A university robotics laboratory studies how people share corridors with machines. It needs a cylindrical mobile robot base that maps halls, follows a person and hears and speaks to people. From any side, light on its body and head must show what it will do next. The workshop has a saw, a pillar drill and hand tools, and buys in other work. Students service the robot, and two people lift it by its body.

It runs indoors on hard floors, ramps and door sills. A bystander or a distant operator must be able to stop it while its computer stays on.

The laboratory supplies these instruments:
- a spinning laser scanner, 85 mm across, 144 mm high, 1 kg, with four M5 threads on a 51 mm square
- an 8 inch display, VESA 75
- a panoramic camera, 45 x 23 x 130 mm, with a 1/4-20 socket, to stand highest
- twelve microphones and two loudspeakers, 117 mm high

| Target | Value |
|---|---|
| Volume | 5 a year |
| Plan size | 650 mm at most; turns on the spot within a 700 mm circle |
| Height | 1,150 mm at most |
| Mass | 40 kg at most |
| Speed | 0.7 m/s cruising, 1 m/s reachable |
| Supply | 12 V; 2 hours at a mean 120 W |
| Ramp | climbs 1:12, and holds there without power |
| Loose instruments on the head | 1 kg |
| Level push, any direction, up to 850 mm high | 30 N without falling over |
| Stair edges | stops in time, forwards and backwards |
| Scanner | beams 600 to 850 mm high; at most 30° of the level view hidden |
| Microphones | even circle, at least 270 mm across |
| Cost aim | 6,000 euros a robot, without instruments |

**Design reasoning**

**What has to stay upright**

A tall, narrow robot that brakes, climbs and gets pushed is first a question of balance. I budget 30 kg, and estimate the centre of mass at 285 mm high and 52 mm behind the drive axle. Both need weighing later.

Two driven wheels and one castor all touch an uneven floor without springs. With a castor at each end, 190 mm from the axle, the leading one would rise 16 mm at the foot of a 1:12 ramp and lift the tyres by half of that. So I take one castor behind, and set the axle 30 mm ahead of the drum's centre.

Three wheels alone fail the push. It makes 30 N x 0.85 m = 25.5 N m. Forwards, the weight resists with 294 N x 0.052 m = 15 N m. Toward a rear quarter, the line from wheel to castor passes as little as 75 mm from the centre of mass, since the castor swings, which gives 22 N m. Three small rollers therefore hang off the floor, one in front at 20 mm and two behind, on longer forks, at 10 mm. At 20 mm one of the rear pair would touch only after a lean of about 8°. The centre of mass would then be 88 mm inside the line from that roller to the castor, and 294 N x 0.088 m = 26 N m would barely top the push and couldn't also stop the swing of the lean. At 10 mm the lean ends at about 4°, or 0.07 rad, and at least 294 N x 0.099 m = 29 N m stands against the push.

That also stops the swing. The weight's hold falls by 294 x 0.285 = 84 N m a radian, so a push that only just starts the lean gives it 84 x 0.07²/2 = 0.21 J. Such a push meets the roller's line at a slant: with the castor at its worst, 23 N m of it act there against 30 N m of weight, and going over would take (30 - 23)²/(2 x 84) = 0.29 J. A push more squarely across the first line gives more swing, but bears on the roller's line much less. A rear roller that meets a sill lifts the castor, not a tyre. The front roller is 220 mm ahead of the axle, and a ramp's foot takes 220/12 = 18 mm of its clearance.

The batteries are ballast too. Three 12 V 9 Ah lead blocks weigh 7.5 kg and stand 156 mm behind the axle. A lithium pack 5 kg lighter would leave the centre of mass only 31 mm behind the axle and 312 mm high, and the castor would lift at 1 m/s². With lead it lifts at 9.81 x 52/285 = 1.8 m/s². Lead is also the cheaper choice.

**Two long motors in a narrow tray**

On the ramp, 31 kg needs 25 N, and I add 9 N for rolling. With 195 mm wheels that is 34 x 0.0975/2 = 1.7 N m a wheel. A 42 mm planetary gear motor gives 1.5 N m. A 24 to 36 tooth belt makes that 2.25, or about 2.1 after losses. At 118 rpm the wheel runs at 1.2 m/s.

With brake and encoder each motor is 152 mm long. Two in line need 305 mm, and the tray is 264 mm wide inside. The belts let them lie 54 mm before and behind the axle, side by side. At the peak of 5 N m the belt pulls 5/0.0287 = 175 N. I expect the gearbox to take about 120 N, so the motor pulley's hub runs in a bearing of its own, in a plate on three spacers. Slots in the tray's floor set the belt's tension from below.

Each 12 mm axle runs in two 6001 bearings in a turned 6061 block. The wheel's middle is only 4 mm outside the outer bearing's middle, so the robot's weight hardly bends the axle. Spring-applied brakes of 0.06 N m give 0.06 x 40.5 = 2.4 N m at the wheel, against 1.2 to hold on the ramp. Alone they slow 31 kg at about 1.6 m/s², and with the 9 N of rolling drag at up to 1.9. That can lift the castor, and the front roller must then catch the robot. Weaker ones, still above those 1.2 N m, must be chosen before release.

**Seeing out through the neck**

A scanner on top of the head would send its beams out above 1,000 mm, and the camera above it would break the height limit. So the scanner stands in an open neck, on a folded pedestal and four pillars, with the middle of its window 721 mm high. The head must bridge it.

Two 19 mm square tubes in front hide 8.8° each, and the cables on one of them about 2° more. Two further tubes at the sides would bring the total to about 33°. Instead, the side struts are flat strips 3 mm thick that stand edge-on to the scanner and hide 1° each. The total is about 22°.

**One light panel, twenty-one times**

Moulded shells would need tools that five robots a year can't repay. A one-piece acrylic hoop would have to come off whole for every repair. I divide the body into eight bays and the head into six. With flats 245 and 175 mm from the axis their sides are 203 and 202 mm long, so one opal panel and one LED board serve all 21 light bays. The display takes the 22nd. The panels are cut by laser and draped hot over a single form.

Between them stand seam posts of sintered PA12, which combine mitred wings, screw bosses and pegs in one piece without tooling. The rings above and below are flat 3 mm 5052 sheet, cut by laser. The two rings at the open gap between the light rings are identical.

The panels carry none of the neck's load. Four uprights and two crossbars of 20 mm slot profile rise from the top plate and take the deck frame, the pedestal and the neck's two tubes; the side struts stand on the deck frame's rim. The workshop can saw the profile, and slot nuts save tapping along its length. Tray, end walls, battery shelf, electronics shelf and pedestal are cut and folded sheet. The deck and lid are punched, since they have many equal holes. Two perforated buttresses flank the pedestal.

**Power, stopping and leads**

The batteries hold 3 x 12 x 9 = 324 Wh. I expect about 240 Wh at this load. At full white the lights alone take 16.3 A x 5 V = 82 W, so in normal use they must be dimmed.

The stop button and the radio stop both act on two relays in series. Either one cuts the drives and lets the brakes close; the computer stays on. Six infrared sensors in the gap watch the floor 815 mm from the axis. From 1.2 m/s a stop takes 0.06 m of delay and, with the motor driver's ramps set to 1.5 m/s², 1.2²/(2 x 1.5) = 0.48 m of braking. The sensors give 785 mm before the wheels and 630 mm behind the castor.

The head's two main cables run down the left post. The scanner's lead goes down through the pedestal. Motors, wheels, castor, pulleys, bearings, converter, motor driver and switches are bought.

**Building it and getting back in**

Axle and motor units go into the tray first, then castor shelf, end walls, base ring, top plate and electronics. The light frames, deck, pedestal, neck and head follow. Wheels, batteries and doors go into the finished frame, the way they are changed: a wheel drops through a well in the base ring, and the batteries slide out at the rear. LED boards and panels come last. To reach the batteries one removes a panel, an LED board and a door, ten screws in all. I accept that because a socket on the deck does the daily charging.

**Check against the brief**

- Volume: met; nothing needs a mould.
- Plan size: met, under 585 mm of 650 at the widest, over the display's lead. The turning circle is met, under 615 mm of 700.
- Height: met, 1,019 mm of 1,150.
- Mass: 30 kg estimated, to be weighed.
- Speed: met by the drive's rating, 1.2 m/s against 1.
- Supply: 12 V met; two hours to be tested, with no reserve and dimmed lights. Aged blocks will give less, so larger ones or a smaller load must be settled first.
- Ramp: torque and holding met by calculation. The front roller has under 2 mm to spare at the ramp's foot, to be tested. If the tyres squash more, its fork must be shorter. Going down, the castor lifts at 1.8 - 9.81/12 = 1.0 m/s², so the robot must go slower there and brake more gently.
- 1 kg on the head: to be tested. Laid at the front of the lid, it lowers the castor's lifting limit to about 1.5 m/s², just below what the brakes give. The front roller must then catch the robot. That lurch of about 5° could slide a loose instrument off, so a rubber rim 10 mm high is glued along the lid's six sides. The test must show whether that is high enough. Weaker brakes and gentler driver ramps must keep below that limit.
- Push: held by calculation, toward a rear quarter too; to be tested once the centre of mass is measured.
- Stair edges: to be tested. Three sensors look ahead and three back. With one alone at the rear, an edge at 70° to the axle would be seen only 0.39 m before a wheel reached it, and a stop from 1.2 m/s takes 0.54 m. The two that look toward the rear quarters see such an edge sooner.
- Scanner: met, 721 mm within 600 to 850, and about 22° of 30°.
- Microphones: met, 308 mm against 270.
- Instrument mounts: met, M5 on 51 mm, VESA 75 and 1/4-20.
- Light from any side: met, by eight lit bays below and six in the head; its signals are still to be tried.
- Lifting by the body: not shown. The gap's finger room and rivets, at 147 N a person, must be worked out.
- Door sills: not shown. Their height must be asked, and the climbing torque worked out for it.
- Cost: not costed; quotes are needed. The common panel, lead batteries, bought castor, sawn profile and lack of moulds serve it.

One more weak spot: if both motors peak while everything else runs, the current may reach 38 A for a moment through a 30 A main fuse. Before release the motor driver's limit must be set to 8 A a motor, 4 A below the motors' peak, and be tested.

design.py (build123d, millimetres) builds the pieces and their assembly, and ends with product, the parts list, where each made piece names the folder of its shop programs. Its other words: bodies: what moves as one, the first standing still; joins: how the copies of a body hold; joints: a tree, each at 0 in the pose drawn; couples: gears, screws, belts and cables; rolls: how it runs on the floor; cables: drawn only; order: each copy with the way it comes from, and how far; show: about six seconds of the product at work; along: threaded on before the wire is fixed; carries: the load of its use; yearly: how many are made in a year; spec: the ratings, loads, sizes and flows of such a product; drives: what moves each axis; tools: tool points with their payload; tolerances: datums, sizes and fits that matter, by piece. Part 1 of 4:

FILE: design.py
"""Indoor research robot: a two-wheel base inside two light rings, a laser scanner in the neck, a lit microphone head."""

from math import acos, asin, cos, degrees, dist, hypot, pi, radians, sin, sqrt, tan

from build123d import *


# The display faces -y, the robot's left is +x, and the drum stands on the z axis.
SIDES = (1, -1)
ON_BASE = (Align.CENTER, Align.CENTER, Align.MIN)
HANGING = (Align.CENTER, Align.CENTER, Align.MAX)

# Sheet gauges and holes
SHEET, PERF_T, PLATE, THICK = 1.52, 1.9, 3.04, 4.76
OPAL = 2
PCB = 1.6
CLEAR = {3: 3.4, 4: 4.5, 5: 5.5, 6: 6.6}  # ISO 273, medium
PITCHES = {3: 0.5, 4: 0.7, 5: 0.8, 6: 1}
CLINCH = {4: (5.4, 7.9, 2), 5: (6.4, 8.7, 2)}  # self-clinching nuts: shank, body, height
STANDOFF_D, STANDOFF_L = 4.2, 10  # self-clinching M3 standoff
STUD_D, STUD_L = 6, 15  # self-clinching M6 stud with a flush head
RIVET_HOLE = 4.2
WASHER = (10, 5.3, 1)  # ISO 7089, M5
TAPPING_HOLE, TAPPING_PILOT, TAPPING_DEPTH = 4, 2.8, 15  # for 3.5 mm screws in PA12
GROMMET_HOLE, GROMMET_D, GROMMET_BORE, GROMMET_GROOVE, GROMMET_LIP = 20, 25, 15, 2, 2
BUSHING_HOLE, BUSHING_D, BUSHING_BORE = 25.4, 28.5, 19  # 1 inch snap bushing
LEAD_IN = 0.5
NEST_PLAY = 0.3  # a side, for bends and coat where one folded piece goes into another
EDGE_R, CORNER_R, WINDOW_R = 2, 5, 10  # corners of strips, plates and large windows

# Light rings
BODY_R = 275
BAYS, HEAD_BAYS = 8, 6
BODY_FLAT, HEAD_FLAT = 245, 175  # from the axis to the frame's flats
LOWER_Z, UPPER_Z, HEAD_Z = 136, 359, 838  # middles of the rings
PANEL_CHORD, PANEL_H = 209, 156
PANEL_SCREWS = (160, 60)
PANEL_HOLE, PANEL_PILOT, PILOT_DEPTH = 4, 2.3, 10
CAP_GAP = 0.4
LED_BOARD, LED_LIFT, LED_SCREWS = (194, 153), 1, 185  # its upper edge props the panel's cap
LED_GRID, LED_PITCH = (4, 3), (50, 54)
LED_PLUG = (50, 27)  # chain in at -x and out at +x, on the back
SEAM_POST_L, BAY_OPENING = 152, 174
SEAM_WING, SEAM_RIB, SEAM_BOSS = 6.5, (9, 19), (8, 12)
SLOT_W, SLOT_DEPTH, SLOT_PLAY, SLOT_INSET = 2.2, 3, 0.4, 2.8  # for the display's plate
EAR_FROM, EAR_TO, EAR_H, EAR_PLAY = 73, 93, 10, 1
CORNER_SCREW_INSET, PEG_INSET = 13, 5
PEG_D, PEG_L, PEG_HOLE = 3, 2.5, 3.4
RING_W, HEAD_RING_W = 23, 12
GAP_POST_X, GAP_POST_W, GAP_POST_FOOT = 50, 18, 22
GAP_EYE_D, GAP_EYE_Z = 8, 17  # in the posts of the four square bays
GAP_TAB_W, GAP_TAB_L, GAP_TAB_RELIEF = 3.5, 2.5, (5.5, 7, 5)  # a tab beside each foot clocks the post in a notch of the ring
RIVET_INSET = 13

BASE_Z = LOWER_Z - SEAM_POST_L / 2
GAP_Z = LOWER_Z + SEAM_POST_L / 2 + PLATE
GAP_H = UPPER_Z - SEAM_POST_L / 2 - PLATE - GAP_Z
GAP_TAB_X = (GAP_POST_W - GAP_TAB_W) / 2
DECK_FRAME_Z = UPPER_Z + SEAM_POST_L / 2
DECK_Z = DECK_FRAME_Z + PLATE + PERF_T
HEAD_FLOOR_Z = HEAD_Z - SEAM_POST_L / 2 - PLATE
LID_Z = HEAD_Z + SEAM_POST_L / 2 + PLATE
NECK_H = HEAD_FLOOR_Z - DECK_Z
PANEL_ANGLE = degrees(asin(PANEL_CHORD / 2 / BODY_R))
PANEL_SCREW_ANGLE = degrees(asin(PANEL_SCREWS[0] / 2 / BODY_R))

# Skirt and anti-tip rollers
BASE_R, SKIRT_H, SKIRT_ARC = 269, 20, 359.8
BASE_BAND_X, BASE_BAND_W, BASE_SCREW_Y = 110, 30, (-145, 110)
WHEEL_WELL, WHEEL_WELL_X = (48, 197, 15), 207  # a wheel that is off its hub drops out here
ROLLER_Y, ROLLER_D, ROLLER_W = -250, 30, 28
ROLLER_CLEAR = 20  # over the floor, so that the tyres stay down on a 1:12 ramp and a door sill
REAR_ROLLER_X, REAR_ROLLER_Y, REAR_ROLLER_CLEAR = 165, 166, 10  # these two catch a push toward a rear quarter, after a lean of 4 degrees
ROLLER_BORE, ROLLER_PLAY, ROLLER_EDGE = 10, 0.15, 3
BUSH_L, FORK_INSIDE, FORK_L, FORK_NOSE, FORK_RIVETS = 29, 29.4, 32, 9, 18
ROLLER_SPOTS = [(0, ROLLER_Y), *((s * REAR_ROLLER_X, REAR_ROLLER_Y) for s in SIDES)]
ROLLER_HEIGHTS = [clear + ROLLER_D / 2 for clear in (ROLLER_CLEAR, REAR_ROLLER_CLEAR, REAR_ROLLER_CLEAR)]

# Chassis
TRAY_X, TRAY_Y, TRAY_TOP, TRAY_SHOULDER = 135, 168, 232, 10
TRAY_FLANGE, TRAY_FLANGE_Y = 25, 135
NOSE_X, NOSE_Y = 101, 204
END_LAP, END_RIVET_Y, END_RIVET_Z = 27, 155, (75, 140, 205)
DOOR, DOOR_Z, DOOR_SCREWS = (144, 142), 159, (128, 128)
DOORWAY, DOORWAY_SILL, DOORWAY_HEAD_W = (136, 110), 103, 112
TOP_SCREWS = [(s * 150, y) for s in SIDES for y in (-120, -40, 40, 120)]
TOP_WINDOWS = [(0, 0, 130, 220), (108, 0, 54, 160), (-108, 0, 54, 160)]
TOP_BUSHINGS = [(0, -185), (0, 150)]
TOP_CORNERS = [(TRAY_X + TRAY_FLANGE, 149), (NOSE_X, 208)]
FLOOR_Z = BASE_Z + PLATE

# Wheel drives; sizes along the axle count from the robot's middle
AXLE_Y, TRACK = -30, 330
WHEEL_D, WHEEL_W, RIM_D, WHEEL_WEB = 195, 47, 130, 5
AXLE_Z = WHEEL_D / 2
AXLE_D, COLLAR_D, AXLE_WASHER = 12, 16, (15, 5.3, 1)
AXLE_PRESS, AXLE_PLAY = 0.01, 0.03  # the bearings are pressed on, as on k5; pulley and hub slide
BEARING_D, BEARING_W, BEARING_RINGS, BEARING_AT = 28, 8, (17.1, 17.6), (128, 157)  # 6001
CIRCLIP_T, CIRCLIP_GROOVE, CIRCLIP_SLOT, END_PLAY = 1.2, 29.4, 1.3, 0.2  # DIN 472, 28 x 1.2
KEY_W, KEY_L, KEY_SEAT, KEY_RISE, KEY_AT = 4, 14, 2.5, 1.8, (113, 174)  # DIN 6885 A
BLOCK_FROM, BLOCK_TO, BLOCK_D, BLOCK_LIP_D = 124, 168, 38, 24
BLOCK_FLANGE_D, BLOCK_FLANGE, BLOCK_PCD, BLOCK_PLAY = 66, 6, 54, 0.4
HUB_FROM = BEARING_AT[1] + BEARING_W
HUB_NOSE, HUB_FLANGE, HUB_D, HUB_PILOT, HUB_PILOT_D, HUB_PLAY, HUB_PCD = 4, 8, 60, 6, 25, 0.1, 44
HUB_NOSE_D, HUB_LAND = 22, 1  # the land bears on the inner ring alone
WEB_AT = HUB_FROM + HUB_NOSE + HUB_FLANGE
HUB_TO = WEB_AT + HUB_PILOT
AXLE_FROM, AXLE_TO, AXLE_THREAD = 102, HUB_TO - 0.5, 12
BELT_PITCH, BELT_W, BELT_TEETH, BELT_LAND, BELT_BACK = 5, 15, 52, 0.572, 1.168  # HTD 260-5M-15
AXLE_TEETH, MOTOR_TEETH, BELT_CENTRES = 36, 24, 54.16
PULLEY_W, PULLEY_FLANGE, SET_SCREW_L = 20, 1.5, 6
MOTOR_AT, MOTOR_D, GEARBOX_L, MOTOR_L, BRAKE_L, ENCODER_L = 96, 42, 41.5, 67, 30, 14
MOTOR_BOSS, MOTOR_PCD, SHAFT_D, SHAFT_FLAT, SHAFT_L = 25, 32, 8, 3, 22  # face of a 42 mm planetary gearbox
MOTOR_END = GEARBOX_L + MOTOR_L + BRAKE_L + ENCODER_L
MOTOR_PLUG_PITCH, MOTOR_HOLE = 11, 4.3  # ISO 273, fine: the screws stand close to the boss
MOTOR_FOOT, MOTOR_FOOT_W, MOTOR_FOOT_SCREWS, MOTOR_CROWN, BELT_TAKE_UP = 34, 84, (22, 60), 25, 3
SUPPORT_BEARING_D, SUPPORT_BEARING_W, SUPPORT_RINGS, JOURNAL_D, JOURNAL_LAND_D = 24, 5, (17.9, 18.4), 15, 17  # 6802, on the motor pulley's hub
SUPPORT_PCD, SUPPORT_ANGLES = 58, (80, 125, 235)  # the spacers stand outside the belt; angles count upward from the axle's side
SUPPORT_BOSS_D, SUPPORT_EAR_R, SUPPORT_HOLE = 36, 6, 4.8  # ISO 273, coarse: the support finds its place by its bearing
SPACER_L, SPACER_ACROSS, SPACER_STUD, SPACER_THREAD = 25, 7, 8, 8
JOURNAL_AT = KEY_AT[0] + PULLEY_W / 2 + HUB_LAND
SUPPORT_AT = MOTOR_AT + PLATE + SPACER_L

# Castor and batteries
CASTOR_Y = AXLE_Y + 190
CASTOR_H, CASTOR_D, CASTOR_W, CASTOR_TRAIL, CASTOR_ROOM = 100, 75, 25, 25, 70
CASTOR_PLATE, CASTOR_HOLES, CASTOR_T, CASTOR_NOTCH = (77, 67), (61.5, 51.5), 2.5, (104, 16)
CASTOR_HUB, CASTOR_AXLE, CASTOR_RACE_D, CASTOR_RACE_H = 32, 8, 50, 9
BATTERY, BATTERY_TABS, BATTERY_PITCH = (65, 151, 94), (44, 62), 66  # 12 V 9 Ah block
MAT_T, MAT_FRONT, MAT_EAR = 2, 58, (14, 18)
BATTERY_PAD, BATTERY_PAD_Z = (128, 30, 6), 143
PULL_STRAP_W, PULL_STRAP_T, PULL_STRAP_LAP, PULL_STRAP_TAIL, PULL_STRAP_EYE = 30, 0.5, 55, 38, 18
SHELF_FRONT, SHELF_FLANGE, SHELF_FLANGE_TO, SHELF_RIVET_Y, SHELF_RIVET_Z = 47.5, 26, 138, (78, 102, 126), 87
SHELF_LIP_X = 90
HOOD_W, HOOD_X, HOOD_Y, HOOD_SCREWS, HOOD_PLAY = 64, 125, 108, (232, 36), 3  # the blocks slide in freely under it
FUSE_BLOCK, FUSE_BLOCK_Y = (96, 30, 18), 183  # on the top plate, just inside the open gap
FUSE_ROW, FUSE_TERMINAL_ROW, FUSE_SPREAD = 8, -4, 0.45
BATTERY_X = [k * BATTERY_PITCH for k in (-1, 0, 1)]
BATTERY_Y = SHELF_FRONT + PLATE + BATTERY[1] / 2
BATTERY_Z = CASTOR_H + PLATE + MAT_T
HOOD_Z = BATTERY_Z + BATTERY[2] + HOOD_PLAY
PACK_X = BATTERY_X[-1] + BATTERY[0] / 2

# Inner frame of 20 x 20 profile, slot 6
PROFILE, PROFILE_LIP, PROFILE_CORE, PROFILE_THREAD = 20, 1.6, 4.2, 15
PROFILE_SLOT, PROFILE_ROOM, PROFILE_FLOOR = 6, (5.5, 6.6), (2.7, 3.8)  # the slot's mouth, and two corners behind it
RAIL_X, RAIL_L, DECK_SCREW_Y = 48, 460, 205
UPRIGHT_Y = (150, -190)  # the front pair leaves room for the computer's plugs
BRACKET_LEG, BRACKET_W, BRACKET_HOLE = 28, 19, 19
TOP_Z = TRAY_TOP + THICK
UPRIGHT_L = DECK_FRAME_Z - PROFILE - TOP_Z

# Deck and neck
PERF_D, PERF_PITCH, PERF_MARGIN = 5, 12, 5
DECK_BORDER = 6
MARKER, MARKER_Y, HEAD_MARKER_Y = 56, -208, 82
POST_Y, POST_W, POST_CORNER = -148, 19.05, 1  # 3/4 inch square tube
POST_WALL = 3.175  # 1/8 inch, which the bolts don't crush
POST_FOOT, POST_TOE = (26, 100), 12
DECK_GROMMETS = [(0, 0), (20, POST_Y)]  # under the pedestal and beside the left post
POST_L = NECK_H - PLATE
TIE_Z, TIE_W = (560, 690), 3.6
STRUT_X, STRUT_TOP_X, STRUT_Y, STRUT_W = 218, 172, -3, 19
STRUT_FOOT, STRUT_TOE, STRUT_HEEL, STRUT_HOLE = 26, 9, 14, (5, 17)
PEDESTAL_X, PEDESTAL_FRONT, PEDESTAL_BACK, PEDESTAL_H = 84, -62, 46, 117
PEDESTAL_SCREW_Y, ACCESS_HOLE = (-50, 18), 11
PEDESTAL_TIE, PEDESTAL_TIE_Y = 13, 36
SPEAKER_W, SPEAKER_FRONT_W, SPEAKER_DEPTH = 82, 44, 44
SPEAKER_X = PEDESTAL_X - SPEAKER_W / 2
STRAP_H, STRAP_Z, STRAP_LAP = 28, 25, 20
BAR_X, BAR_W, BAR_SCREW_Y = 68, 13, (-70, -45, 24)
PILLAR_D, PILLAR_L, PILLAR_GRID, PILLAR_THREAD = 12.7, 57, 72, 10  # 1/2 inch bar
SENSOR_PLATE = 112
SCANNER_D, SCANNER_H, SCANNER_BASE_H = 85, 144, 60
SCANNER_GRID, SCANNER_WINDOW, SCANNER_CABLE_Z, SCANNER_GLAND = 51, (52, 50, 10), 18, 10
PEDESTAL_Z = DECK_Z + PEDESTAL_H
SCANNER_Z = PEDESTAL_Z + PILLAR_L + THICK

# Buttresses; x counts from the pedestal's side
WING_X, WING_H, WING_RUN, WING_L = PEDESTAL_X + 0.5, 122, 162, 154
WING_FRONT, WING_REAR = (-14, 5), (28, 100)  # y at the root and at the tip
WING_WALL, WING_EDGE, WING_LEDGE = 4, 5, 5
WING_SCREWS = [(7, 7), (125, 8), (125, 76)]

# Head
LID_GAP = 0.5
LID_RIM = (165, 8, 10)  # along each side, between the corner screws; it keeps loose instruments on the lid
MIC_R, MIC_COUNT, MIC_HOLE, MIC_L = 154, 12, 8, 8
HEAD_SHELF, HEAD_SHELF_GRID, HEAD_SHELF_DROP = 118, 102, 30
CAMERA_PORTS, CAMERA_PORT_D = 27, 11  # ways for its USB plug
CAMERA, CAMERA_FOOT_WALL, CAMERA_FOOT_FLOOR, CAMERA_FOOT_H = (45, 23, 130), 3, 2, 37
STRIP_W, STRIP_T, STRIP_LED, STRIP_PITCH, STRIP_LEDS = 10, 2, (5, 5, 1.6), 1000 / 60, 13  # LED strip round the top edge; so many LEDs a panel
HEAD_SHELF_Z = LID_Z - HEAD_SHELF_DROP
STRIP_Z = HEAD_Z + PANEL_H / 2 + OPAL - STRIP_W / 2
PANEL_TIP = HEAD_FLAT - BODY_FLAT + BODY_R * cos(radians(PANEL_ANGLE))  # how far out in their bays the head's panels end

# Display
DISPLAY, SCREEN, DISPLAY_FACE, DISPLAY_LIFT = (198, 148, 28), (162, 122), 280, 2
DISPLAY_PLUG_Y, DISPLAY_PLUG_Z, DISPLAY_PLUG_L = -266, 338, 24
LEAD_D, CABLE_CLAMP_T, CABLE_CLAMP_W, CABLE_CLAMP_HOLE = 4, 1.5, 12, 11  # its lead is clamped to an upright
VESA = 75  # VESA MIS-D 75, M4

# Service plate on the rear deck
SERVICE_Y, SERVICE_PLATE, SERVICE_WINDOW, SERVICE_RIVETS = 140, (80, 130), (50, 116), (64, 100)
STOP_AT, SWITCH_AT, CHARGE_AT, RESET_AT = (0, -35), (0, 8), (-12, 40), (12, 40)
STOP_DEPTH, SWITCH_DEPTH, CHARGE_DEPTH, RESET_DEPTH = 47, 26, 12, 33
STOP_HOLE, SWITCH_CUTOUT, CHARGE_HOLE, RESET_HOLE = 22.3, (28.5, 22), 16.2, 16.2  # 22 mm button, 31 x 25 rocker, GX16, 16 mm button

# Range sensors
SONAR_D, SONAR_L, SONAR_RISE, SONAR_SCREWS, SONAR_BRACKET = 16, 24, 32, 20, (44, 14)  # one in each bay
DROP_SENSOR, DROP_SCREWS, DROP_BRACKET, DROP_CABLE_SLOT = (44, 13, 14), 34, (27, 20, 17), 6
DROP_BAYS, DROP_OUT, DROP_DOWN, DROP_TILT = (1, 0, 7, 4, 3, 5), 9, 12, 25  # they look out of the gap at the floor, 815 from the axis

# Bought electronics, with size and place
E_SHELF, E_SHELF_LIP, MOUNT_GRID, MOUNT_H, MOUNT_THREAD = (360, 256), 12, (178, 228), 15, 4
E_SHELF_Z = TOP_Z + MOUNT_H + SHEET
COLUMN_X = 131
UNITS = {
    "Computer": ((140, 130, 55), (0, -58)),
    "Converter": ((74, 58, 32), (COLUMN_X, 46)),
    "USB hub": ((74, 28, 20), (COLUMN_X, 96)),
    "Scanner interface": ((70, 90, 32), (-COLUMN_X, -62)),
    "Radio stop": ((60, 56, 24), (-COLUMN_X, 18)),
    "Router": ((60, 60, 25), (-COLUMN_X, 85)),
}
LUG_L, LUG_W, LUG_T = 10, 14, 3
DRIVER, DRIVER_Y, DRIVER_SCREWS = (86, 52, 20), -152, 60
IMU, IMU_SCREWS = (48, 48, 42), 34
AUDIO_BOX, AUDIO_SCREWS = (90, 44, 20), 70
AUDIO_Y = -32
SOCKET_PITCH, SOCKET_H = 12, 4
COMPUTER_PORT_X, COMPUTER_PORT_Z = (-56, -40, -24, 24, 56), 14
PLUG_ROOM = 50  # a straight RJ45 or USB plug of 32, and its lead's bend

# Boards, and where their plugs stand
BOARD_HOLE, BOARD_EDGE = 3.2, 5
POWER_BOARD, POWER_AT = (164, 114), (0, 68)
MAIN_FUSES, FUSE_PEG, XT60_PITCH = [(-46, 39), (5, 39)], 2.4, 7.2
POWER_PLUGS = {
    "battery": (-66, 39), "drive": (68, 11), "hub": (-12, -8), "status": (43, -11),
    **{name: (x, -20) for name, x in {"charge": -64, "switch": -45, "sensors": -23, "router": -12, "computer": 2, "lights": 14, "logic": 26, "left brake": 42, "right brake": 55}.items()},
    **{name: (x, -47) for name, x in {"radio": 20, "stop": 44, "reset": 60}.items()},
}
CONTROL_BOARD, CONTROL_AT = (72, 130), (COLUMN_X, -55)
CONTROL_COLUMNS = {-22.5: [f"sonar {k + 1}" for k in range(7)], 22.5: [*(f"drop {k + 1}" for k in range(4)), "sonar 8", "status", "driver"]}
CONTROL_PLUGS = {
    **{name: (x, 11.5 * k - 53) for x, names in CONTROL_COLUMNS.items() for k, name in enumerate(names)},
    **{f"ring {k + 1}": (18 * k - 18, 30) for k in range(3)},
    "drop 5": (-9, 43), "drop 6": (12, 43),
    "supply": (5, 56),
}
SUPPLY_PEG, SUPPLY_PEG_PITCH, SUPPLY_PEG_Y = 3, 12.34, 3  # Mega-Fit header, 2 circuits, 23 A
BOARD_Z = E_SHELF_Z - SHEET + STANDOFF_L


# ---------------------------------------------------------------- patterns and sections

def grid(width, length, x=0, y=0):
    """Four corners of a hole pattern."""
    return [(x + i * width / 2, y + j * length / 2) for i in SIDES for j in SIDES]


def pair(spacing, x=0, y=0):
    return [(x + s * spacing / 2, y) for s in SIDES]


def lug_holes(size, x=0, y=0):
    """The two screws of a bought unit that has a lug at each end."""
    return pair(size[0] + LUG_L, x, y)


def around(radius, count, start=0):
    turns = [radians(start + 360 * k / count) for k in range(count)]
    return [(radius * cos(t), radius * sin(t)) for t in turns]


def corners(flat, bays):
    """Corners of a frame that has a flat in front, counter-clockwise from the front left one."""
    return around(flat / cos(pi / bays), bays, 180 / bays - 90)


def in_bay(bay, across, out, bays=BAYS):
    """The point that lies so far across a bay and so far out from the axis."""
    turn = 2 * pi * bay / bays
    return across * cos(turn) + out * sin(turn), across * sin(turn) - out * cos(turn)


def inward_normals(outline):
    return [((a[1] - b[1]) / dist(a, b), (b[0] - a[0]) / dist(a, b)) for a, b in zip(outline, outline[1:] + outline[:1])]


def inset(outline, by, closed=True):
    """A run of points moved to its left: inward, if it goes round counter-clockwise."""
    *normals, closing = inward_normals(outline)
    first, last = (closing, closing) if closed else (normals[0], normals[-1])
    moved = []
    for (x, y), m, n in zip(outline, [first, *normals], [*normals, last]):
        reach = by / (1 + m[0] * n[0] + m[1] * n[1])
        moved.append((x + (m[0] + n[0]) * reach, y + (m[1] + n[1]) * reach))
    return moved


def perforation(outline, holes=(), blanks=()):
    """Staggered holes that fill a convex outline, and keep off holes (x, y, d) and blank fields (x, y, width, length)."""
    row = PERF_PITCH * sqrt(3) / 2
    reach = int(max(hypot(*p) for p in outline) / row) + 1
    sides = list(zip(outline, inward_normals(outline)))
    spots = [((i + j % 2 / 2) * PERF_PITCH, j * row) for j in range(-reach, reach) for i in range(-reach, reach)]
    return [
        (x, y) for x, y in spots
        if all((x - p[0]) * n[0] + (y - p[1]) * n[1] >= PERF_MARGIN for p, n in sides)
        and all(hypot(x - u, y - v) > d / 2 + PERF_MARGIN + PERF_D / 2 for u, v, d in holes)
        and all(abs(x - u) > w / 2 + PERF_MARGIN or abs(y - v) > l / 2 + PERF_MARGIN for u, v, w, l in blanks)
    ]


def perforated(outline, holes=(), blanks=()):
    """The face of a perforated sheet."""
    rounds = [*holes, *((x, y, PERF_D) for x, y in perforation(outline, holes, blanks))]
    return Face(Wire.make_polygon(outline), [Wire.make_circle(d / 2, Plane((x, y, 0))) for x, y, d in rounds])


def folded(middle_line, thickness):
    """Section of a strip that is bent to an inside radius of one thickness."""
    skins = [inset(middle_line, -side * thickness / 2, closed=False) for side in SIDES]
    turns = [(Vector(b) - a).cross(Vector(c) - b).Z for a, b, c in zip(middle_line, middle_line[1:], middle_line[2:])]
    with BuildSketch() as section:
        Polygon(*skins[0], *reversed(skins[1]), align=None)
        for side, skin in zip(SIDES, skins):
            for corner, turn in zip(skin[1:], turns):
                fillet(section.vertices().sort_by_distance(corner)[0], 2 * thickness if side * turn > 0 else thickness)
    return section.sketch


def both_sides(half):
    """A run of points, continued by its mirror image in x."""
    return [*half, *((-x, y) for x, y in reversed(half))]


def tapped_hole(size, depth):
    """Half section of a blind coarse thread that runs down from the origin, with its core hole and drill point."""
    pitch = PITCHES[size]
    core, floor = (size - pitch) / 2, depth + 4 * pitch
    with BuildSketch() as half:
        Polygon((0, 0), (0, -floor - core * tan(radians(31))), (core, -floor), (core, -depth), (size / 2, -depth), (size / 2, 0), align=None)
    return half.sketch


def corner_holes(flat, bays):
    """Screw and peg holes of the seam posts in a frame."""
    with BuildSketch() as holes:
        with Locations(corners(flat - CORNER_SCREW_INSET, bays)):
            Circle(TAPPING_HOLE / 2)
        with Locations(corners(flat - PEG_INSET, bays)):
            Circle(PEG_HOLE / 2)
    return holes.sketch


GAP_RIVETS = [in_bay(k, s * GAP_POST_X, BODY_FLAT - RIVET_INSET) for k in range(BAYS) for s in SIDES]
FORK_FEET = [(x, y + k * FORK_RIVETS / 2) for x, y in ROLLER_SPOTS for k in SIDES]
UPRIGHT_FEET = [(s * RAIL_X, y) for s in SIDES for y in UPRIGHT_Y]
FUSE_BLOCK_FEET = lug_holes(FUSE_BLOCK, y=FUSE_BLOCK_Y)
BASE_SCREWS = [(s * BASE_BAND_X, y) for s in SIDES for y in BASE_SCREW_Y]
MOTOR_FEET = [(s * (MOTOR_AT - MOTOR_FOOT_SCREWS[0]), AXLE_Y - s * BELT_CENTRES + k * MOTOR_FOOT_SCREWS[1] / 2) for s in SIDES for k in SIDES]
SUPPORT_FEET = [spot for angle in SUPPORT_ANGLES for spot in around(SUPPORT_PCD / 2, 1, angle)]
POST_FEET = grid(2 * RAIL_X, POST_W + 2 * BRACKET_HOLE, y=POST_Y)
PEDESTAL_FEET = [(s * RAIL_X, y) for s in SIDES for y in PEDESTAL_SCREW_Y]
RAIL_SCREWS = sorted(POST_FEET + PEDESTAL_FEET + pair(2 * RAIL_X, y=DECK_SCREW_Y), reverse=True)
STRUT_FEET = pair(2 * (STRUT_X + STRUT_HOLE[0]), y=STRUT_Y - STRUT_HOLE[1])
HEAD_FEET = pair(2 * (STRUT_TOP_X - STRUT_HOLE[0]), y=STRUT_Y + STRUT_HOLE[1]) + POST_FEET[::2]
WING_FEET = [(s * (WING_X + x), y) for s in SIDES for x, y in WING_SCREWS]
PANEL_HOLES = [
    Pos(0, BODY_FLAT, k * PANEL_SCREWS[1] / 2) * Rot(0, 0, s * PANEL_SCREW_ANGLE) * Pos(0, -BODY_R, 0) * Rot(90, 0, 0)
    for s in SIDES for k in SIDES
]
DROP_SEAT = Pos(0, -DROP_OUT, -DROP_DOWN) * Rot(DROP_TILT - 90, 0, 0)

DECK_OUTLINE = corners(BODY_FLAT - DECK_BORDER, BAYS)
DECK_HOLES = [
    *((*p, TAPPING_HOLE) for p in corners(BODY_FLAT - CORNER_SCREW_INSET, BAYS) + WING_FEET),
    *((*p, CLEAR[5]) for p in RAIL_SCREWS + STRUT_FEET),
    *((*p, RIVET_HOLE) for p in grid(*SERVICE_RIVETS, y=SERVICE_Y)),
    *((*p, GROMMET_HOLE) for p in DECK_GROMMETS),
]
DECK_BLANKS = [
    (0, SERVICE_Y, *SERVICE_PLATE),
    (0, MARKER_Y, MARKER - PERF_PITCH, MARKER - PERF_PITCH),
    (0, (PEDESTAL_FRONT + PEDESTAL_BACK) / 2, 2 * PEDESTAL_X, PEDESTAL_BACK - PEDESTAL_FRONT),
]
LID_OUTLINE = corners(HEAD_FLAT - LID_GAP, HEAD_BAYS)
LID_HOLES = [
    *((*p, TAPPING_HOLE) for p in corners(HEAD_FLAT - CORNER_SCREW_INSET, HEAD_BAYS)),
    *((*p, CLEAR[4]) for p in grid(HEAD_SHELF_GRID, HEAD_SHELF_GRID)),
    *((*p, MIC_HOLE) for p in around(MIC_R, MIC_COUNT)),
]
LID_SLOT = tuple(size + 2 * (CAMERA_FOOT_WALL + LID_GAP) for size in CAMERA[:2])
LID_BLANKS = [(0, 0, *LID_SLOT), (0, HEAD_MARKER_Y, MARKER - PERF_PITCH, MARKER - PERF_PITCH)]


def facet(*points):
    """Plane and flat outline of a buttress's face, from its corners, counter-clockwise from outside."""
    a, b, c = (Vector(p) for p in points[:3])
    plane = Plane(a, x_dir=b - a, z_dir=(b - a).cross(c - a))
    return plane, [tuple(plane.to_local_coords(Vector(p)))[:2] for p in points]


WING_RIDGE = [Vector(0, y, WING_H) for y in (WING_FRONT[0], WING_REAR[0])]
WING_TOE = [top + (Vector(WING_RUN, y, 0) - top) * WING_L / WING_RUN for top, y in zip(WING_RIDGE, (WING_FRONT[1], WING_REAR[1]))]
FACETS = {
    "front": facet((0, WING_FRONT[0], 0), (WING_RUN, WING_FRONT[1], 0), WING_RIDGE[0]),
    "slope": facet(*WING_TOE, *reversed(WING_RIDGE)),
    "rear": facet((WING_RUN, WING_REAR[1], 0), (0, WING_REAR[0], 0), WING_RIDGE[1]),
}
FACET_OUTLINES = {name: inset(outline, WING_EDGE + SLOT_PLAY) for name, (_, outline) in FACETS.items()}


# ---------------------------------------------------------------- light rings

def make_diffuser():
    with BuildPart() as diffuser:
        with BuildSketch():
            with BuildLine():
                CenterArc((0, BODY_FLAT), BODY_R - OPAL / 2, -90 - PANEL_ANGLE, 2 * PANEL_ANGLE)
            trace(line_width=OPAL)
        extrude(amount=PANEL_H / 2, both=True)
        with Locations(PANEL_HOLES):
            Hole(PANEL_HOLE / 2, 2 * OPAL)
    return diffuser.part


def make_diffuser_cap():
    tip = (PANEL_CHORD / 2, BODY_FLAT - BODY_R * cos(radians(PANEL_ANGLE)))
    heel = (tip[0] + (tip[1] + CAP_GAP) * tan(pi / HEAD_BAYS), -CAP_GAP)  # mitred for the head's sharper corners
    with BuildPart() as cap:
        with BuildSketch():
            with BuildLine():
                Polyline(both_sides([tip, heel]))
                ThreePointArc((-tip[0], tip[1]), (0, BODY_FLAT - BODY_R), tip)
            make_face()
        extrude(amount=OPAL)
    return cap.part


def make_led_board():
    with BuildPart() as board:
        with BuildSketch():
            with Locations((0, LED_LIFT)):
                Rectangle(*LED_BOARD)
            with Locations(grid(LED_BOARD[0], PANEL_SCREWS[1])):  # notches for the posts' ears
                RectangleRounded(LED_BOARD[0] - 2 * (EAR_FROM - EAR_PLAY), EAR_H + 2 * EAR_PLAY, EDGE_R, mode=Mode.SUBTRACT)
        extrude(amount=PCB)
        with Locations(pair(LED_SCREWS)):
            Hole(PANEL_HOLE / 2)
    return board.part


def seam_post_half(flat, bays, ears):
    """The half of a seam post that serves the bay on its -x side; the frame's corner is the origin."""
    corner, mitre = flat * tan(pi / bays), tan(pi / bays)
    edge, front = BAY_OPENING / 2, BODY_FLAT - BODY_R
    with BuildPart() as half:
        with BuildSketch():
            Polygon((edge, 0), (corner, 0), (corner - SEAM_WING * mitre, SEAM_WING), (edge, SEAM_WING), align=None)
            if not ears:
                with Locations((edge, SLOT_INSET)):
                    Rectangle(2 * (SLOT_DEPTH + SLOT_PLAY), SLOT_W, mode=Mode.SUBTRACT)
        extrude(amount=SEAM_POST_L / 2, both=True)
        if ears:
            with BuildSketch(*(Plane.XY.offset(k * PANEL_SCREWS[1] / 2) for k in SIDES)):
                Polygon((EAR_FROM, front), (EAR_TO, front), (EAR_TO, 0), (edge, SEAM_WING), (EAR_FROM, 0), align=None)
                with Locations((0, BODY_FLAT)):
                    Circle(BODY_R - OPAL, mode=Mode.INTERSECT)
            extrude(amount=EAR_H / 2, both=True)
            with Locations(PANEL_HOLES[:2]):
                Hole(PANEL_PILOT / 2, OPAL + PILOT_DEPTH)
            with Locations(Pos(LED_SCREWS / 2, 0, 0) * Rot(90, 0, 0)):  # boss for the LED board's screw
                Cylinder(SEAM_BOSS[0] / 2, SEAM_BOSS[1], align=HANGING)
                Hole(PANEL_PILOT / 2, PILOT_DEPTH)
    return Rot(0, 0, -180 / bays) * Pos(-corner, 0, 0) * half.part


def seam_post(flat, bays, ears=(True, True)):
    slant = 1 / cos(pi / bays)
    ends = [Plane.XY.offset(k * SEAM_POST_L / 2) for k in SIDES]
    with BuildPart() as post:
        add(seam_post_half(flat, bays, ears[0]))
        add(seam_post_half(flat, bays, ears[1]).mirror(Plane.YZ))
        with BuildSketch():
            with Locations((0, SLOT_DEPTH)):
                Rectangle(SEAM_RIB[0], SEAM_RIB[1] - SLOT_DEPTH, align=(Align.CENTER, Align.MIN))
        extrude(amount=SEAM_POST_L / 2, both=True)
        with Locations((0, PEG_INSET * slant)):
            Cylinder(PEG_D / 2, SEAM_POST_L + 2 * PEG_L)
        tips = post.edges().group_by(Axis.Z)
        chamfer(tips[0] + tips[-1], LEAD_IN)
        with BuildSketch(*ends):
            with Locations((0, CORNER_SCREW_INSET * slant)):
                Circle(TAPPING_PILOT / 2)
        extrude(amount=TAPPING_DEPTH, both=True, mode=Mode.SUBTRACT)
    return post.part


def make_seam_post():
    return seam_post(BODY_FLAT, BAYS)


def make_display_post():
    return seam_post(BODY_FLAT, BAYS, ears=(False, True))


def make_head_seam_post():
    return seam_post(HEAD_FLAT, HEAD_BAYS)


def make_frame_ring():
    with BuildPart() as ring:
        with BuildSketch():
            Polygon(corners(BODY_FLAT, BAYS), align=None)
            Polygon(corners(BODY_FLAT - RING_W, BAYS), align=None, mode=Mode.SUBTRACT)
            with Locations(GAP_RIVETS):
                Circle(RIVET_HOLE / 2, mode=Mode.SUBTRACT)
            with PolarLocations(0, BAYS), Locations(pair(2 * GAP_POST_X, GAP_TAB_X, -BODY_FLAT)):
                Rectangle(GAP_TAB_W + 2 * NEST_PLAY, 2 * (SHEET + NEST_PLAY), mode=Mode.SUBTRACT)
            with Locations([in_bay(k, s * SONAR_SCREWS / 2, BODY_FLAT - RIVET_INSET) for k in range(BAYS) for s in SIDES]):
                Circle(TAPPING_HOLE / 2, mode=Mode.SUBTRACT)
        extrude(amount=PLATE)
        extrude(corner_holes(BODY_FLAT, BAYS), PLATE, mode=Mode.SUBTRACT)
    return ring.part


def gap_post(pierced):
    low, high = SHEET / 2, GAP_H - SHEET / 2
    with BuildPart() as post:
        extrude(Plane.YZ * folded([(GAP_POST_FOOT, low), (low, low), (low, high), (GAP_POST_FOOT, high)], SHEET), GAP_POST_W / 2, both=True)
        with Locations([(GAP_POST_W / 2, 0, z) for z in (0, GAP_H)]):
            Box(*(2 * size for size in GAP_TAB_RELIEF), mode=Mode.SUBTRACT)
        with Locations((GAP_TAB_X, low, GAP_H / 2)):
            Box(GAP_TAB_W, SHEET, GAP_H + 2 * GAP_TAB_L)
        with Locations((0, RIVET_INSET)):
            Hole(RIVET_HOLE / 2)
        if pierced:
            with Locations(Pos(0, 0, GAP_EYE_Z) * Rot(90, 0, 0)):
                Hole(GAP_EYE_D / 2)
    return post.part


def make_gap_post():
    return gap_post(pierced=False)


def make_pierced_gap_post():
    return gap_post(pierced=True)


def make_sonar_bracket():
    width, depth = SONAR_BRACKET
    with BuildPart() as bracket:
        with BuildSketch(Plane.XZ):
            Polygon(both_sides([(width / 2, 0), (SONAR_D / 2 + PLATE, SONAR_RISE)]), align=None)
            with Locations((0, SONAR_RISE)):
                Circle(SONAR_D / 2 + PLATE)
        extrude(amount=depth / 2, both=True)
        with Locations(Pos(0, -depth / 2, SONAR_RISE) * Rot(90, 0, 0)):
            CounterSinkHole((SONAR_D + SLOT_PLAY) / 2, SONAR_D / 2 + LEAD_IN, counter_sink_angle=90)
        with Locations(pair(SONAR_SCREWS)):
            Hole(TAPPING_PILOT / 2, TAPPING_DEPTH)
    return bracket.part


def make_drop_sensor_bracket():
    with BuildPart() as bracket:  # z = 0 lies against the upper frame ring
        Box(*DROP_BRACKET, align=HANGING)
        split(bisect_by=Plane(DROP_SEAT), keep=Keep.TOP)
        with BuildSketch(Plane(DROP_SEAT)):
            RectangleRounded(*DROP_SENSOR[:2], EDGE_R)
            with Locations(pair(DROP_SCREWS)):
                Circle(CLEAR[3] / 2, mode=Mode.SUBTRACT)
        extrude(amount=PLATE)
        with BuildSketch(Plane(DROP_SEAT)):  # the lead is laid in from above
            SlotCenterPoint((0, -DROP_DOWN), (0, 0), DROP_CABLE_SLOT)
        extrude(amount=2 * DROP_BRACKET[1], mode=Mode.SUBTRACT)
        with Locations(pair(SONAR_SCREWS)):
            Hole(TAPPING_PILOT / 2)
    return bracket.part


def make_display_plate():
    with BuildPart() as plate:
        with BuildSketch():
            RectangleRounded(BAY_OPENING + 2 * SLOT_DEPTH, SEAM_POST_L - 2 * SLOT_PLAY, EDGE_R)
            with Locations(grid(VESA, VESA)):
                Circle(CLEAR[4] / 2, mode=Mode.SUBTRACT)
        extrude(amount=SHEET)
    return plate.part


# ---------------------------------------------------------------- base

def make_base_ring():
    with BuildPart() as ring:
        with BuildSketch():
            Circle(BASE_R)
            Polygon(corners(BODY_FLAT - RING_W, BAYS), align=None, mode=Mode.SUBTRACT)
            with Locations(pair(2 * BASE_BAND_X)):
                Rectangle(BASE_BAND_W, 2 * (BODY_FLAT - RING_W))
            with Locations(pair(2 * WHEEL_WELL_X)):
                RectangleRounded(*WHEEL_WELL, mode=Mode.SUBTRACT)
            with Locations((0, CASTOR_Y)):
                Circle(CASTOR_ROOM, mode=Mode.SUBTRACT)
            with Locations(BASE_SCREWS):
                Circle(CLEAR[5] / 2, mode=Mode.SUBTRACT)
            with Locations(FORK_FEET):
                Circle(RIVET_HOLE / 2, mode=Mode.SUBTRACT)
        extrude(amount=PLATE)
        extrude(corner_holes(BODY_FLAT, BAYS), PLATE, mode=Mode.SUBTRACT)
    return ring.part


def make_skirt():
    with BuildPart() as skirt:
        with BuildSketch(Plane.YZ):
            with Locations((BASE_R, 0)):
                Rectangle(SHEET, SKIRT_H, align=Align.MIN)
        revolve(axis=Axis.Z, revolution_arc=SKIRT_ARC)
    return skirt.part


def roller_fork(roller_z):
    side, drop = (FORK_INSIDE + PLATE) / 2, BASE_Z - PLATE - roller_z
    with BuildPart() as fork:
        extrude(Plane.XZ * folded(both_sides([(side, -drop - 2 * FORK_NOSE), (side, -PLATE / 2)]), PLATE), FORK_L / 2, both=True)
        with BuildSketch(Plane.YZ):
            Polygon(both_sides([(FORK_NOSE, -drop - FORK_NOSE), (FORK_L / 2, FORK_NOSE - drop), (FORK_L / 2, 0)]), align=None)
            with Locations((0, -drop)):
                Circle(CLEAR[6] / 2, mode=Mode.SUBTRACT)
        extrude(amount=FORK_INSIDE, both=True, mode=Mode.INTERSECT)
        with Locations([(0, k * FORK_RIVETS / 2) for k in SIDES]):
            Hole(RIVET_HOLE / 2)
    return fork.part


def make_roller_fork():
    return roller_fork(ROLLER_HEIGHTS[0])


def make_rear_roller_fork():
    return roller_fork(ROLLER_HEIGHTS[1])


def make_roller():
    with BuildPart() as roller:
        Cylinder(ROLLER_D / 2, ROLLER_W, align=ON_BASE)
        fillet(roller.edges().filter_by(GeomType.CIRCLE), ROLLER_EDGE)
        Hole(ROLLER_BORE / 2)
    return roller.part


def make_roller_bush():
    with BuildPart() as bush:
        Cylinder((ROLLER_BORE - ROLLER_PLAY) / 2, BUSH_L, align=ON_BASE)
        chamfer(bush.edges().filter_by(GeomType.CIRCLE), LEAD_IN)
        Hole(CLEAR[6] / 2)
    return bush.part


def make_tray():
    wall, height = TRAY_X - PLATE / 2, TRAY_TOP - BASE_Z
    floor_x = TRAY_X - 2 * PLATE
    nose = NOSE_Y - SLOT_PLAY
    half = [(TRAY_X + TRAY_FLANGE, height - PLATE / 2), (wall, height - PLATE / 2), (wall, PLATE / 2)]
    with BuildPart() as tray:
        extrude(Plane.XZ * folded(both_sides(half), PLATE), TRAY_Y, both=True)
        with BuildSketch():  # the floor runs on under the nose
            Polygon(both_sides([(floor_x - (nose - TRAY_Y), -nose), (floor_x, -TRAY_Y)]), align=None)
        extrude(amount=PLATE)
        with BuildSketch():
            with Locations((0, CASTOR_Y)):
                Circle(CASTOR_ROOM)
            with Locations(BASE_SCREWS):
                Circle(CLINCH[5][0] / 2)
            with Locations(MOTOR_FEET):  # the belts are tensioned from below
                SlotCenterToCenter(2 * BELT_TAKE_UP, CLEAR[5], rotation=90)
            with Locations(pair(DRIVER_SCREWS, y=DRIVER_Y)):
                Circle(CLEAR[4] / 2)
        extrude(amount=PLATE, mode=Mode.SUBTRACT)
        with BuildSketch(Plane.YZ):
            with Locations((AXLE_Y, AXLE_Z - BASE_Z)):
                Circle((BLOCK_D + BLOCK_PLAY) / 2)
                with PolarLocations(BLOCK_PCD / 2, 4, 45):
                    Circle(CLINCH[5][0] / 2)
            with Locations([(k * END_RIVET_Y, z - BASE_Z) for k in SIDES for z in END_RIVET_Z] + [(y, SHELF_RIVET_Z - BASE_Z) for y in SHELF_RIVET_Y]):
                Circle(RIVET_HOLE / 2)
            with Locations(pair(2 * TRAY_Y, y=height)):
                Rectangle(2 * (TRAY_Y - TRAY_FLANGE_Y), 2 * TRAY_SHOULDER)
        extrude(amount=TRAY_X + TRAY_FLANGE, both=True, mode=Mode.SUBTRACT)
        with Locations(TOP_SCREWS):
            Hole(CLINCH[5][0] / 2)
    return tray.part


def make_end_wall():
    side, end = TRAY_X + NEST_PLAY + SHEET / 2, NOSE_Y + SHEET / 2
    knee = end - (side - NOSE_X)
    with BuildPart() as wall:
        extrude(folded(both_sides([(side, knee - END_LAP), (side, knee), (NOSE_X, end)]), SHEET), TRAY_TOP - BASE_Z - LEAD_IN)
        with Locations([Pos(0, END_RIVET_Y, z - BASE_Z) * Rot(0, 90, 0) for z in END_RIVET_Z]):
            Hole(RIVET_HOLE / 2)
        with BuildSketch(Plane.XZ):
            RectangleRounded(CASTOR_NOTCH[0], 2 * CASTOR_NOTCH[1], CASTOR_NOTCH[1] / 2)  # the castor swings through here; in front, air comes in
            with Locations((0, DOORWAY_SILL - BASE_Z)):
                RectangleRounded(*DOORWAY, CORNER_R, align=(Align.CENTER, Align.MIN))
                Rectangle(DOORWAY_HEAD_W, TRAY_TOP - DOORWAY_SILL, align=(Align.CENTER, Align.MIN))
            with Locations(grid(*DOOR_SCREWS, y=DOOR_Z - BASE_Z)):
                Circle(CLINCH[4][0] / 2)
        extrude(amount=-end - SHEET, mode=Mode.SUBTRACT)
    return wall.part


def make_door():
    with BuildPart() as door:  # the batteries come out at the rear, motors and driver in front
        with BuildSketch():
            RectangleRounded(*DOOR, CORNER_R)
            with Locations(grid(*DOOR_SCREWS)):
                Circle(CLEAR[4] / 2, mode=Mode.SUBTRACT)
        extrude(amount=PLATE)
    return door.part


def make_battery_shelf():
    side, flat = TRAY_X - NEST_PLAY - 1.5 * PLATE, TRAY_X - NEST_PLAY - 3 * PLATE
    start, back = SHELF_FRONT + 3 * PLATE, NOSE_Y - SLOT_PLAY
    lip = SHELF_FRONT + PLATE / 2
    with BuildPart() as shelf:
        with BuildSketch():
            Polygon(both_sides([(flat - PLATE, start), (flat - PLATE, TRAY_Y), (PACK_X - PLATE, back)]), align=None)
        extrude(amount=PLATE)
        extrude(Plane.XZ.offset(-start) * folded(both_sides([(side, PLATE - SHELF_FLANGE), (side, PLATE / 2)]), PLATE), start - SHELF_FLANGE_TO)
        extrude(Plane.YZ * folded([(lip, SHELF_FLANGE), (lip, PLATE / 2), (start, PLATE / 2)], PLATE), SHELF_LIP_X, both=True)
        with Locations(grid(*CASTOR_HOLES, y=CASTOR_Y)):
            Hole(STUD_D / 2)
        with Locations(grid(*HOOD_SCREWS, y=HOOD_Y)):
            Hole(CLINCH[5][0] / 2)
        with Locations([Pos(0, y, SHELF_RIVET_Z - CASTOR_H) * Rot(0, 90, 0) for y in SHELF_RIVET_Y]):
            Hole(RIVET_HOLE / 2)
    return shelf.part


def make_battery_mat():
    reach, ear = MAT_EAR
    with BuildPart() as mat:  # the blocks slide on it; its ears lie before and behind the hood's feet
        with BuildSketch() as outline:
            with Locations((0, MAT_FRONT)):
                Rectangle(2 * PACK_X, BATTERY_Y + BATTERY[1] / 2 - MAT_FRONT, align=(Align.CENTER, Align.MIN))
            with Locations((0, HOOD_Y)):
                Rectangle(2 * (PACK_X + reach), HOOD_W + 2 * ear)
            with Locations(pair(2 * PACK_X + reach, y=HOOD_Y)):
                Rectangle(reach, HOOD_W + 2 * NEST_PLAY, mode=Mode.SUBTRACT)
            fillet(outline.vertices(), EDGE_R)
        extrude(amount=MAT_T)
    return mat.part


def make_battery_pad():
    with BuildPart() as pad:  # the door squeezes it by a third, and so presses the blocks against the shelf's lip
        with BuildSketch():
            RectangleRounded(*BATTERY_PAD[:2], CORNER_R)
        extrude(amount=BATTERY_PAD[2])
    return pad.part


def make_battery_hood():
    side, top = PACK_X + PLATE, HOOD_Z - CASTOR_H - PLATE / 2
    half = [(HOOD_X, PLATE / 2), (side, PLATE / 2), (side, top)]
    with BuildPart() as hood:
        extrude(Plane.XZ * folded(both_sides(half), PLATE), HOOD_W / 2, both=True)
        with Locations(grid(*HOOD_SCREWS)):
            Hole(CLEAR[6] / 2)
    return hood.part


def make_top_plate():
    with BuildPart() as plate:
        with BuildSketch() as outline:
            Polygon(both_sides([(x, k * y) for k in (-1, 1) for x, y in TOP_CORNERS[::k]]), align=None)
            fillet(outline.vertices(), WINDOW_R)
            for x, y, width, length in TOP_WINDOWS:
                with Locations((x, y)):
                    RectangleRounded(width, length, WINDOW_R, mode=Mode.SUBTRACT)
        extrude(amount=THICK)
        with Locations(TOP_SCREWS + UPRIGHT_FEET):
            Hole(CLEAR[5] / 2)
        with Locations(TOP_BUSHINGS):
            Hole(BUSHING_HOLE / 2)
        with Locations(grid(*MOUNT_GRID) + FUSE_BLOCK_FEET):
            Hole(4 / 2)  # M4 for the rubber mounts and the fuse block
    return plate.part


# ---------------------------------------------------------------- wheel drive

def make_bearing_block():
    with BuildPart() as block:  # z = 0 is the face that seats on the tray
        with Locations((0, 0, BLOCK_FROM - TRAY_X)):
            Cylinder(BLOCK_D / 2, BLOCK_TO - BLOCK_FROM, align=ON_BASE)
        Cylinder(BLOCK_FLANGE_D / 2, BLOCK_FLANGE, align=ON_BASE)
        with Locations((0, 0, HUB_FROM - TRAY_X)):
            Cylinder(BEARING_D / 2, HUB_FROM - BLOCK_FROM, align=HANGING, mode=Mode.SUBTRACT)
        rims = block.edges().filter_by(GeomType.CIRCLE).group_by(Axis.Z)
        chamfer(rims[0] + rims[-1], LEAD_IN)
        Hole(BLOCK_LIP_D / 2)
        with Locations((0, 0, BEARING_AT[0] - END_PLAY - TRAY_X)):
            Cylinder(CIRCLIP_GROOVE / 2, CIRCLIP_SLOT, align=HANGING, mode=Mode.SUBTRACT)
        with PolarLocations(BLOCK_PCD / 2, 4, 45):
            Hole(CLEAR[5] / 2)
    return block.part


def make_axle():
    with BuildPart() as axle:  # z = 0 is the inner end
        Cylinder((AXLE_D - AXLE_PLAY) / 2, AXLE_TO - AXLE_FROM, align=ON_BASE)
        chamfer(axle.edges().filter_by(GeomType.CIRCLE), LEAD_IN)
        with Locations([(0, 0, at - AXLE_FROM) for at in BEARING_AT]):
            Cylinder((AXLE_D + AXLE_PRESS) / 2, BEARING_W, align=ON_BASE)
        with Locations((0, 0, BEARING_AT[1] - AXLE_FROM)):
            Cylinder(COLLAR_D / 2, BEARING_AT[1] - BEARING_AT[0] - BEARING_W, align=HANGING)
        with BuildSketch(Plane.YZ.offset(AXLE_D / 2)):
            with Locations([(0, at - AXLE_FROM) for at in KEY_AT]):
                SlotOverall(KEY_L, KEY_W, rotation=90)
        extrude(amount=-KEY_SEAT, mode=Mode.SUBTRACT)
        revolve(Pos(0, 0, AXLE_TO - AXLE_FROM) * (Plane.XZ * tapped_hole(5, AXLE_THREAD)), Axis.Z, mode=Mode.SUBTRACT)
    return axle.part


def make_hub():
    with BuildPart() as hub:
        Cylinder(BEARING_RINGS[0] / 2, HUB_LAND, align=ON_BASE)
        with Locations((0, 0, HUB_NOSE)):
            Cylinder(HUB_NOSE_D / 2, HUB_NOSE - HUB_LAND, align=HANGING)
            Cylinder(HUB_D / 2, HUB_FLANGE, align=ON_BASE)
            Cylinder((HUB_PILOT_D - HUB_PLAY) / 2, HUB_FLANGE + HUB_PILOT, align=ON_BASE)
        Hole(AXLE_D / 2)
        rims = hub.edges().filter_by(GeomType.CIRCLE).group_by(Axis.Z)
        chamfer(rims[-1] + rims[0].sort_by(SortBy.RADIUS)[:1], LEAD_IN)
        with Locations((AXLE_D / 2, 0, 0)):
            Box(2 * KEY_RISE, KEY_W, HUB_TO - HUB_FROM, align=ON_BASE, mode=Mode.SUBTRACT)
        with PolarLocations(HUB_PCD / 2, 4, 45):
            Hole(5 / 2)  # M5 for the wheel
    return hub.part


def support_ears():
    """The web that joins the spacers' seats, round the motor's axis."""
    with BuildSketch() as ears:
        Polygon(SUPPORT_FEET, align=None)
        offset(amount=SUPPORT_EAR_R)
    return ears.sketch

def make_motor_bracket():
    rise = AXLE_Z - FLOOR_Z
    with BuildPart() as bracket:
        extrude(Plane.XZ * folded([(-MOTOR_FOOT, PLATE / 2), (PLATE / 2, PLATE / 2), (PLATE / 2, rise + 2 * MOTOR_CROWN)], PLATE), MOTOR_FOOT_W / 2, both=True)
        with BuildSketch(Plane.YZ) as outline:
            Polygon(both_sides([(MOTOR_FOOT_W / 2, 0), (MOTOR_FOOT_W / 2, rise / 2), (MOTOR_CROWN, rise)]), align=None)
            with Locations((0, rise)):
                Circle(MOTOR_CROWN)
                add(support_ears())
                fillet(outline.vertices().sort_by_distance((MOTOR_CROWN / 2, rise + MOTOR_CROWN / 2))[0], EDGE_R)
                Circle((MOTOR_BOSS + BLOCK_PLAY) / 2, mode=Mode.SUBTRACT)
                with PolarLocations(MOTOR_PCD / 2, 4, 45):
                    Circle(MOTOR_HOLE / 2, mode=Mode.SUBTRACT)
                with Locations(SUPPORT_FEET):
                    Circle(4 / 2, mode=Mode.SUBTRACT)  # M4 for the spacers
        extrude(amount=MOTOR_FOOT, both=True, mode=Mode.INTERSECT)
        with Locations([(-MOTOR_FOOT_SCREWS[0], k * MOTOR_FOOT_SCREWS[1] / 2) for k in SIDES]):
            Hole(CLINCH[5][0] / 2)
    return bracket.part


def make_pulley_support():
    with BuildPart() as support:  # it shares the belt's pull with the gearbox, and is screwed tight while the belt is slack
        with BuildSketch() as outline:
            add(support_ears())
            Circle(SUPPORT_BOSS_D / 2)
            fillet(outline.vertices().sort_by_distance((0, 0))[:2], CORNER_R)
        extrude(amount=THICK)
        Hole(SUPPORT_BEARING_D / 2)
        chamfer(support.edges(Select.LAST).sort_by(Axis.Z)[0], LEAD_IN)
        with Locations(SUPPORT_FEET):
            Hole(SUPPORT_HOLE / 2)
    return support.part


# ---------------------------------------------------------------- inner frame and boards

def profile_section():
    with BuildSketch() as section:
        RectangleRounded(PROFILE, PROFILE, 1)
        lip, mouth = PROFILE / 2 - PROFILE_LIP, PROFILE_SLOT / 2
        with PolarLocations(0, 4):
            Polygon(both_sides([PROFILE_FLOOR, PROFILE_ROOM, (PROFILE_ROOM[0], lip), (mouth, lip), (mouth, PROFILE / 2)]), align=None, mode=Mode.SUBTRACT)
        Circle(PROFILE_CORE / 2, mode=Mode.SUBTRACT)
    return section.sketch


def make_upright():
    with BuildPart() as upright:
        extrude(profile_section(), UPRIGHT_L)
        Hole(5 / 2, PROFILE_THREAD)  # M5 in the core
    return upright.part


def make_crossbar():
    with BuildPart() as bar:
        extrude(profile_section(), RAIL_L / 2, both=True)
    return bar.part


def make_angle_bracket():
    with BuildPart() as bracket:
        extrude(Plane.YZ * folded([(BRACKET_LEG, PLATE / 2), (PLATE / 2, PLATE / 2), (PLATE / 2, BRACKET_LEG)], PLATE), BRACKET_W / 2, both=True)
        with Locations(Pos(0, BRACKET_HOLE, 0), Pos(0, 0, BRACKET_HOLE) * Rot(90, 0, 0)):
            Hole(CLEAR[5] / 2)
    return bracket.part


def board_holes(size, at=(0, 0)):
    """One in each corner, and one in the middle of each long side."""
    width, length = (side - 2 * BOARD_EDGE for side in size)
    middles = pair(width, *at) if length > width else [(at[0], at[1] + k * length / 2) for k in SIDES]
    return grid(width, length, *at) + middles


BOARD_FEET = board_holes(POWER_BOARD, POWER_AT) + board_holes(CONTROL_BOARD, CONTROL_AT)
UNIT_FEET = [p for size, at in UNITS.values() for p in lug_holes(size, *at)]


def make_electronics_shelf():
    edge = (E_SHELF[1] - SHEET) / 2
    with BuildPart() as shelf:
        extrude(Plane.YZ * folded(both_sides([(edge, SHEET - E_SHELF_LIP), (edge, SHEET / 2)]), SHEET), E_SHELF[0] / 2, both=True)
        with Locations(grid(*MOUNT_GRID)):
            Hole(CLEAR[4] / 2)
        with Locations(UNIT_FEET):
            Hole(CLINCH[4][0] / 2)
        with Locations(BOARD_FEET):
            Hole(STANDOFF_D / 2)
    return shelf.part


def make_power_board():
    with BuildPart() as board:
        Box(*POWER_BOARD, PCB, align=ON_BASE)
        with Locations(board_holes(POWER_BOARD)):
            Hole(BOARD_HOLE / 2)
        with Locations(MAIN_FUSES):
            Hole(FUSE_PEG / 2)
    return board.part


def make_controller_board():
    with BuildPart() as board:
        Box(*CONTROL_BOARD, PCB, align=ON_BASE)
        with Locations(board_holes(CONTROL_BOARD)):
            Hole(BOARD_HOLE / 2)
        with Locations(CONTROL_PLUGS["supply"]), Locations(pair(SUPPLY_PEG_PITCH, y=SUPPLY_PEG_Y)):
            Hole(SUPPLY_PEG / 2)
    return board.part


# ---------------------------------------------------------------- deck and neck

def make_deck_frame():
    with BuildPart() as frame:
        with BuildSketch():
            Polygon(corners(BODY_FLAT, BAYS), align=None)
            Polygon(corners(BODY_FLAT - RING_W, BAYS), align=None, mode=Mode.SUBTRACT)
            with Locations(pair(2 * RAIL_X)):
                Rectangle(PROFILE, RAIL_L)
            with Locations(STRUT_FEET):
                Circle(STRUT_W)
                Circle(CLINCH[5][0] / 2, mode=Mode.SUBTRACT)
            with Locations(RAIL_SCREWS):
                Circle(CLEAR[5] / 2, mode=Mode.SUBTRACT)
        extrude(amount=PLATE)
        extrude(corner_holes(BODY_FLAT, BAYS), PLATE, mode=Mode.SUBTRACT)
    return frame.part


def make_deck():
    with BuildPart() as deck:
        extrude(perforated(DECK_OUTLINE, DECK_HOLES, DECK_BLANKS), PERF_T, clean=False)
        with BuildSketch():
            with Locations((0, SERVICE_Y)):
                Rectangle(*SERVICE_WINDOW)
        extrude(amount=PERF_T, clean=False, mode=Mode.SUBTRACT)
    return deck.part


def make_service_plate():
    with BuildPart() as plate:
        with BuildSketch():
            RectangleRounded(*SERVICE_PLATE, CORNER_R)
            with Locations(grid(*SERVICE_RIVETS)):
                Circle(RIVET_HOLE / 2, mode=Mode.SUBTRACT)
            with Locations(STOP_AT):
                Circle(STOP_HOLE / 2, mode=Mode.SUBTRACT)
            with Locations(SWITCH_AT):
                Rectangle(*SWITCH_CUTOUT, mode=Mode.SUBTRACT)
            with Locations(CHARGE_AT):
                Circle(CHARGE_HOLE / 2, mode=Mode.SUBTRACT)
            with Locations(RESET_AT):
                Circle(RESET_HOLE / 2, mode=Mode.SUBTRACT)
        extrude(amount=SHEET)
    return plate.part


def make_marker_plate():
    with BuildPart() as plate:
        with BuildSketch():
            RectangleRounded(MARKER, MARKER, EDGE_R)
        extrude(amount=OPAL)
    return plate.part
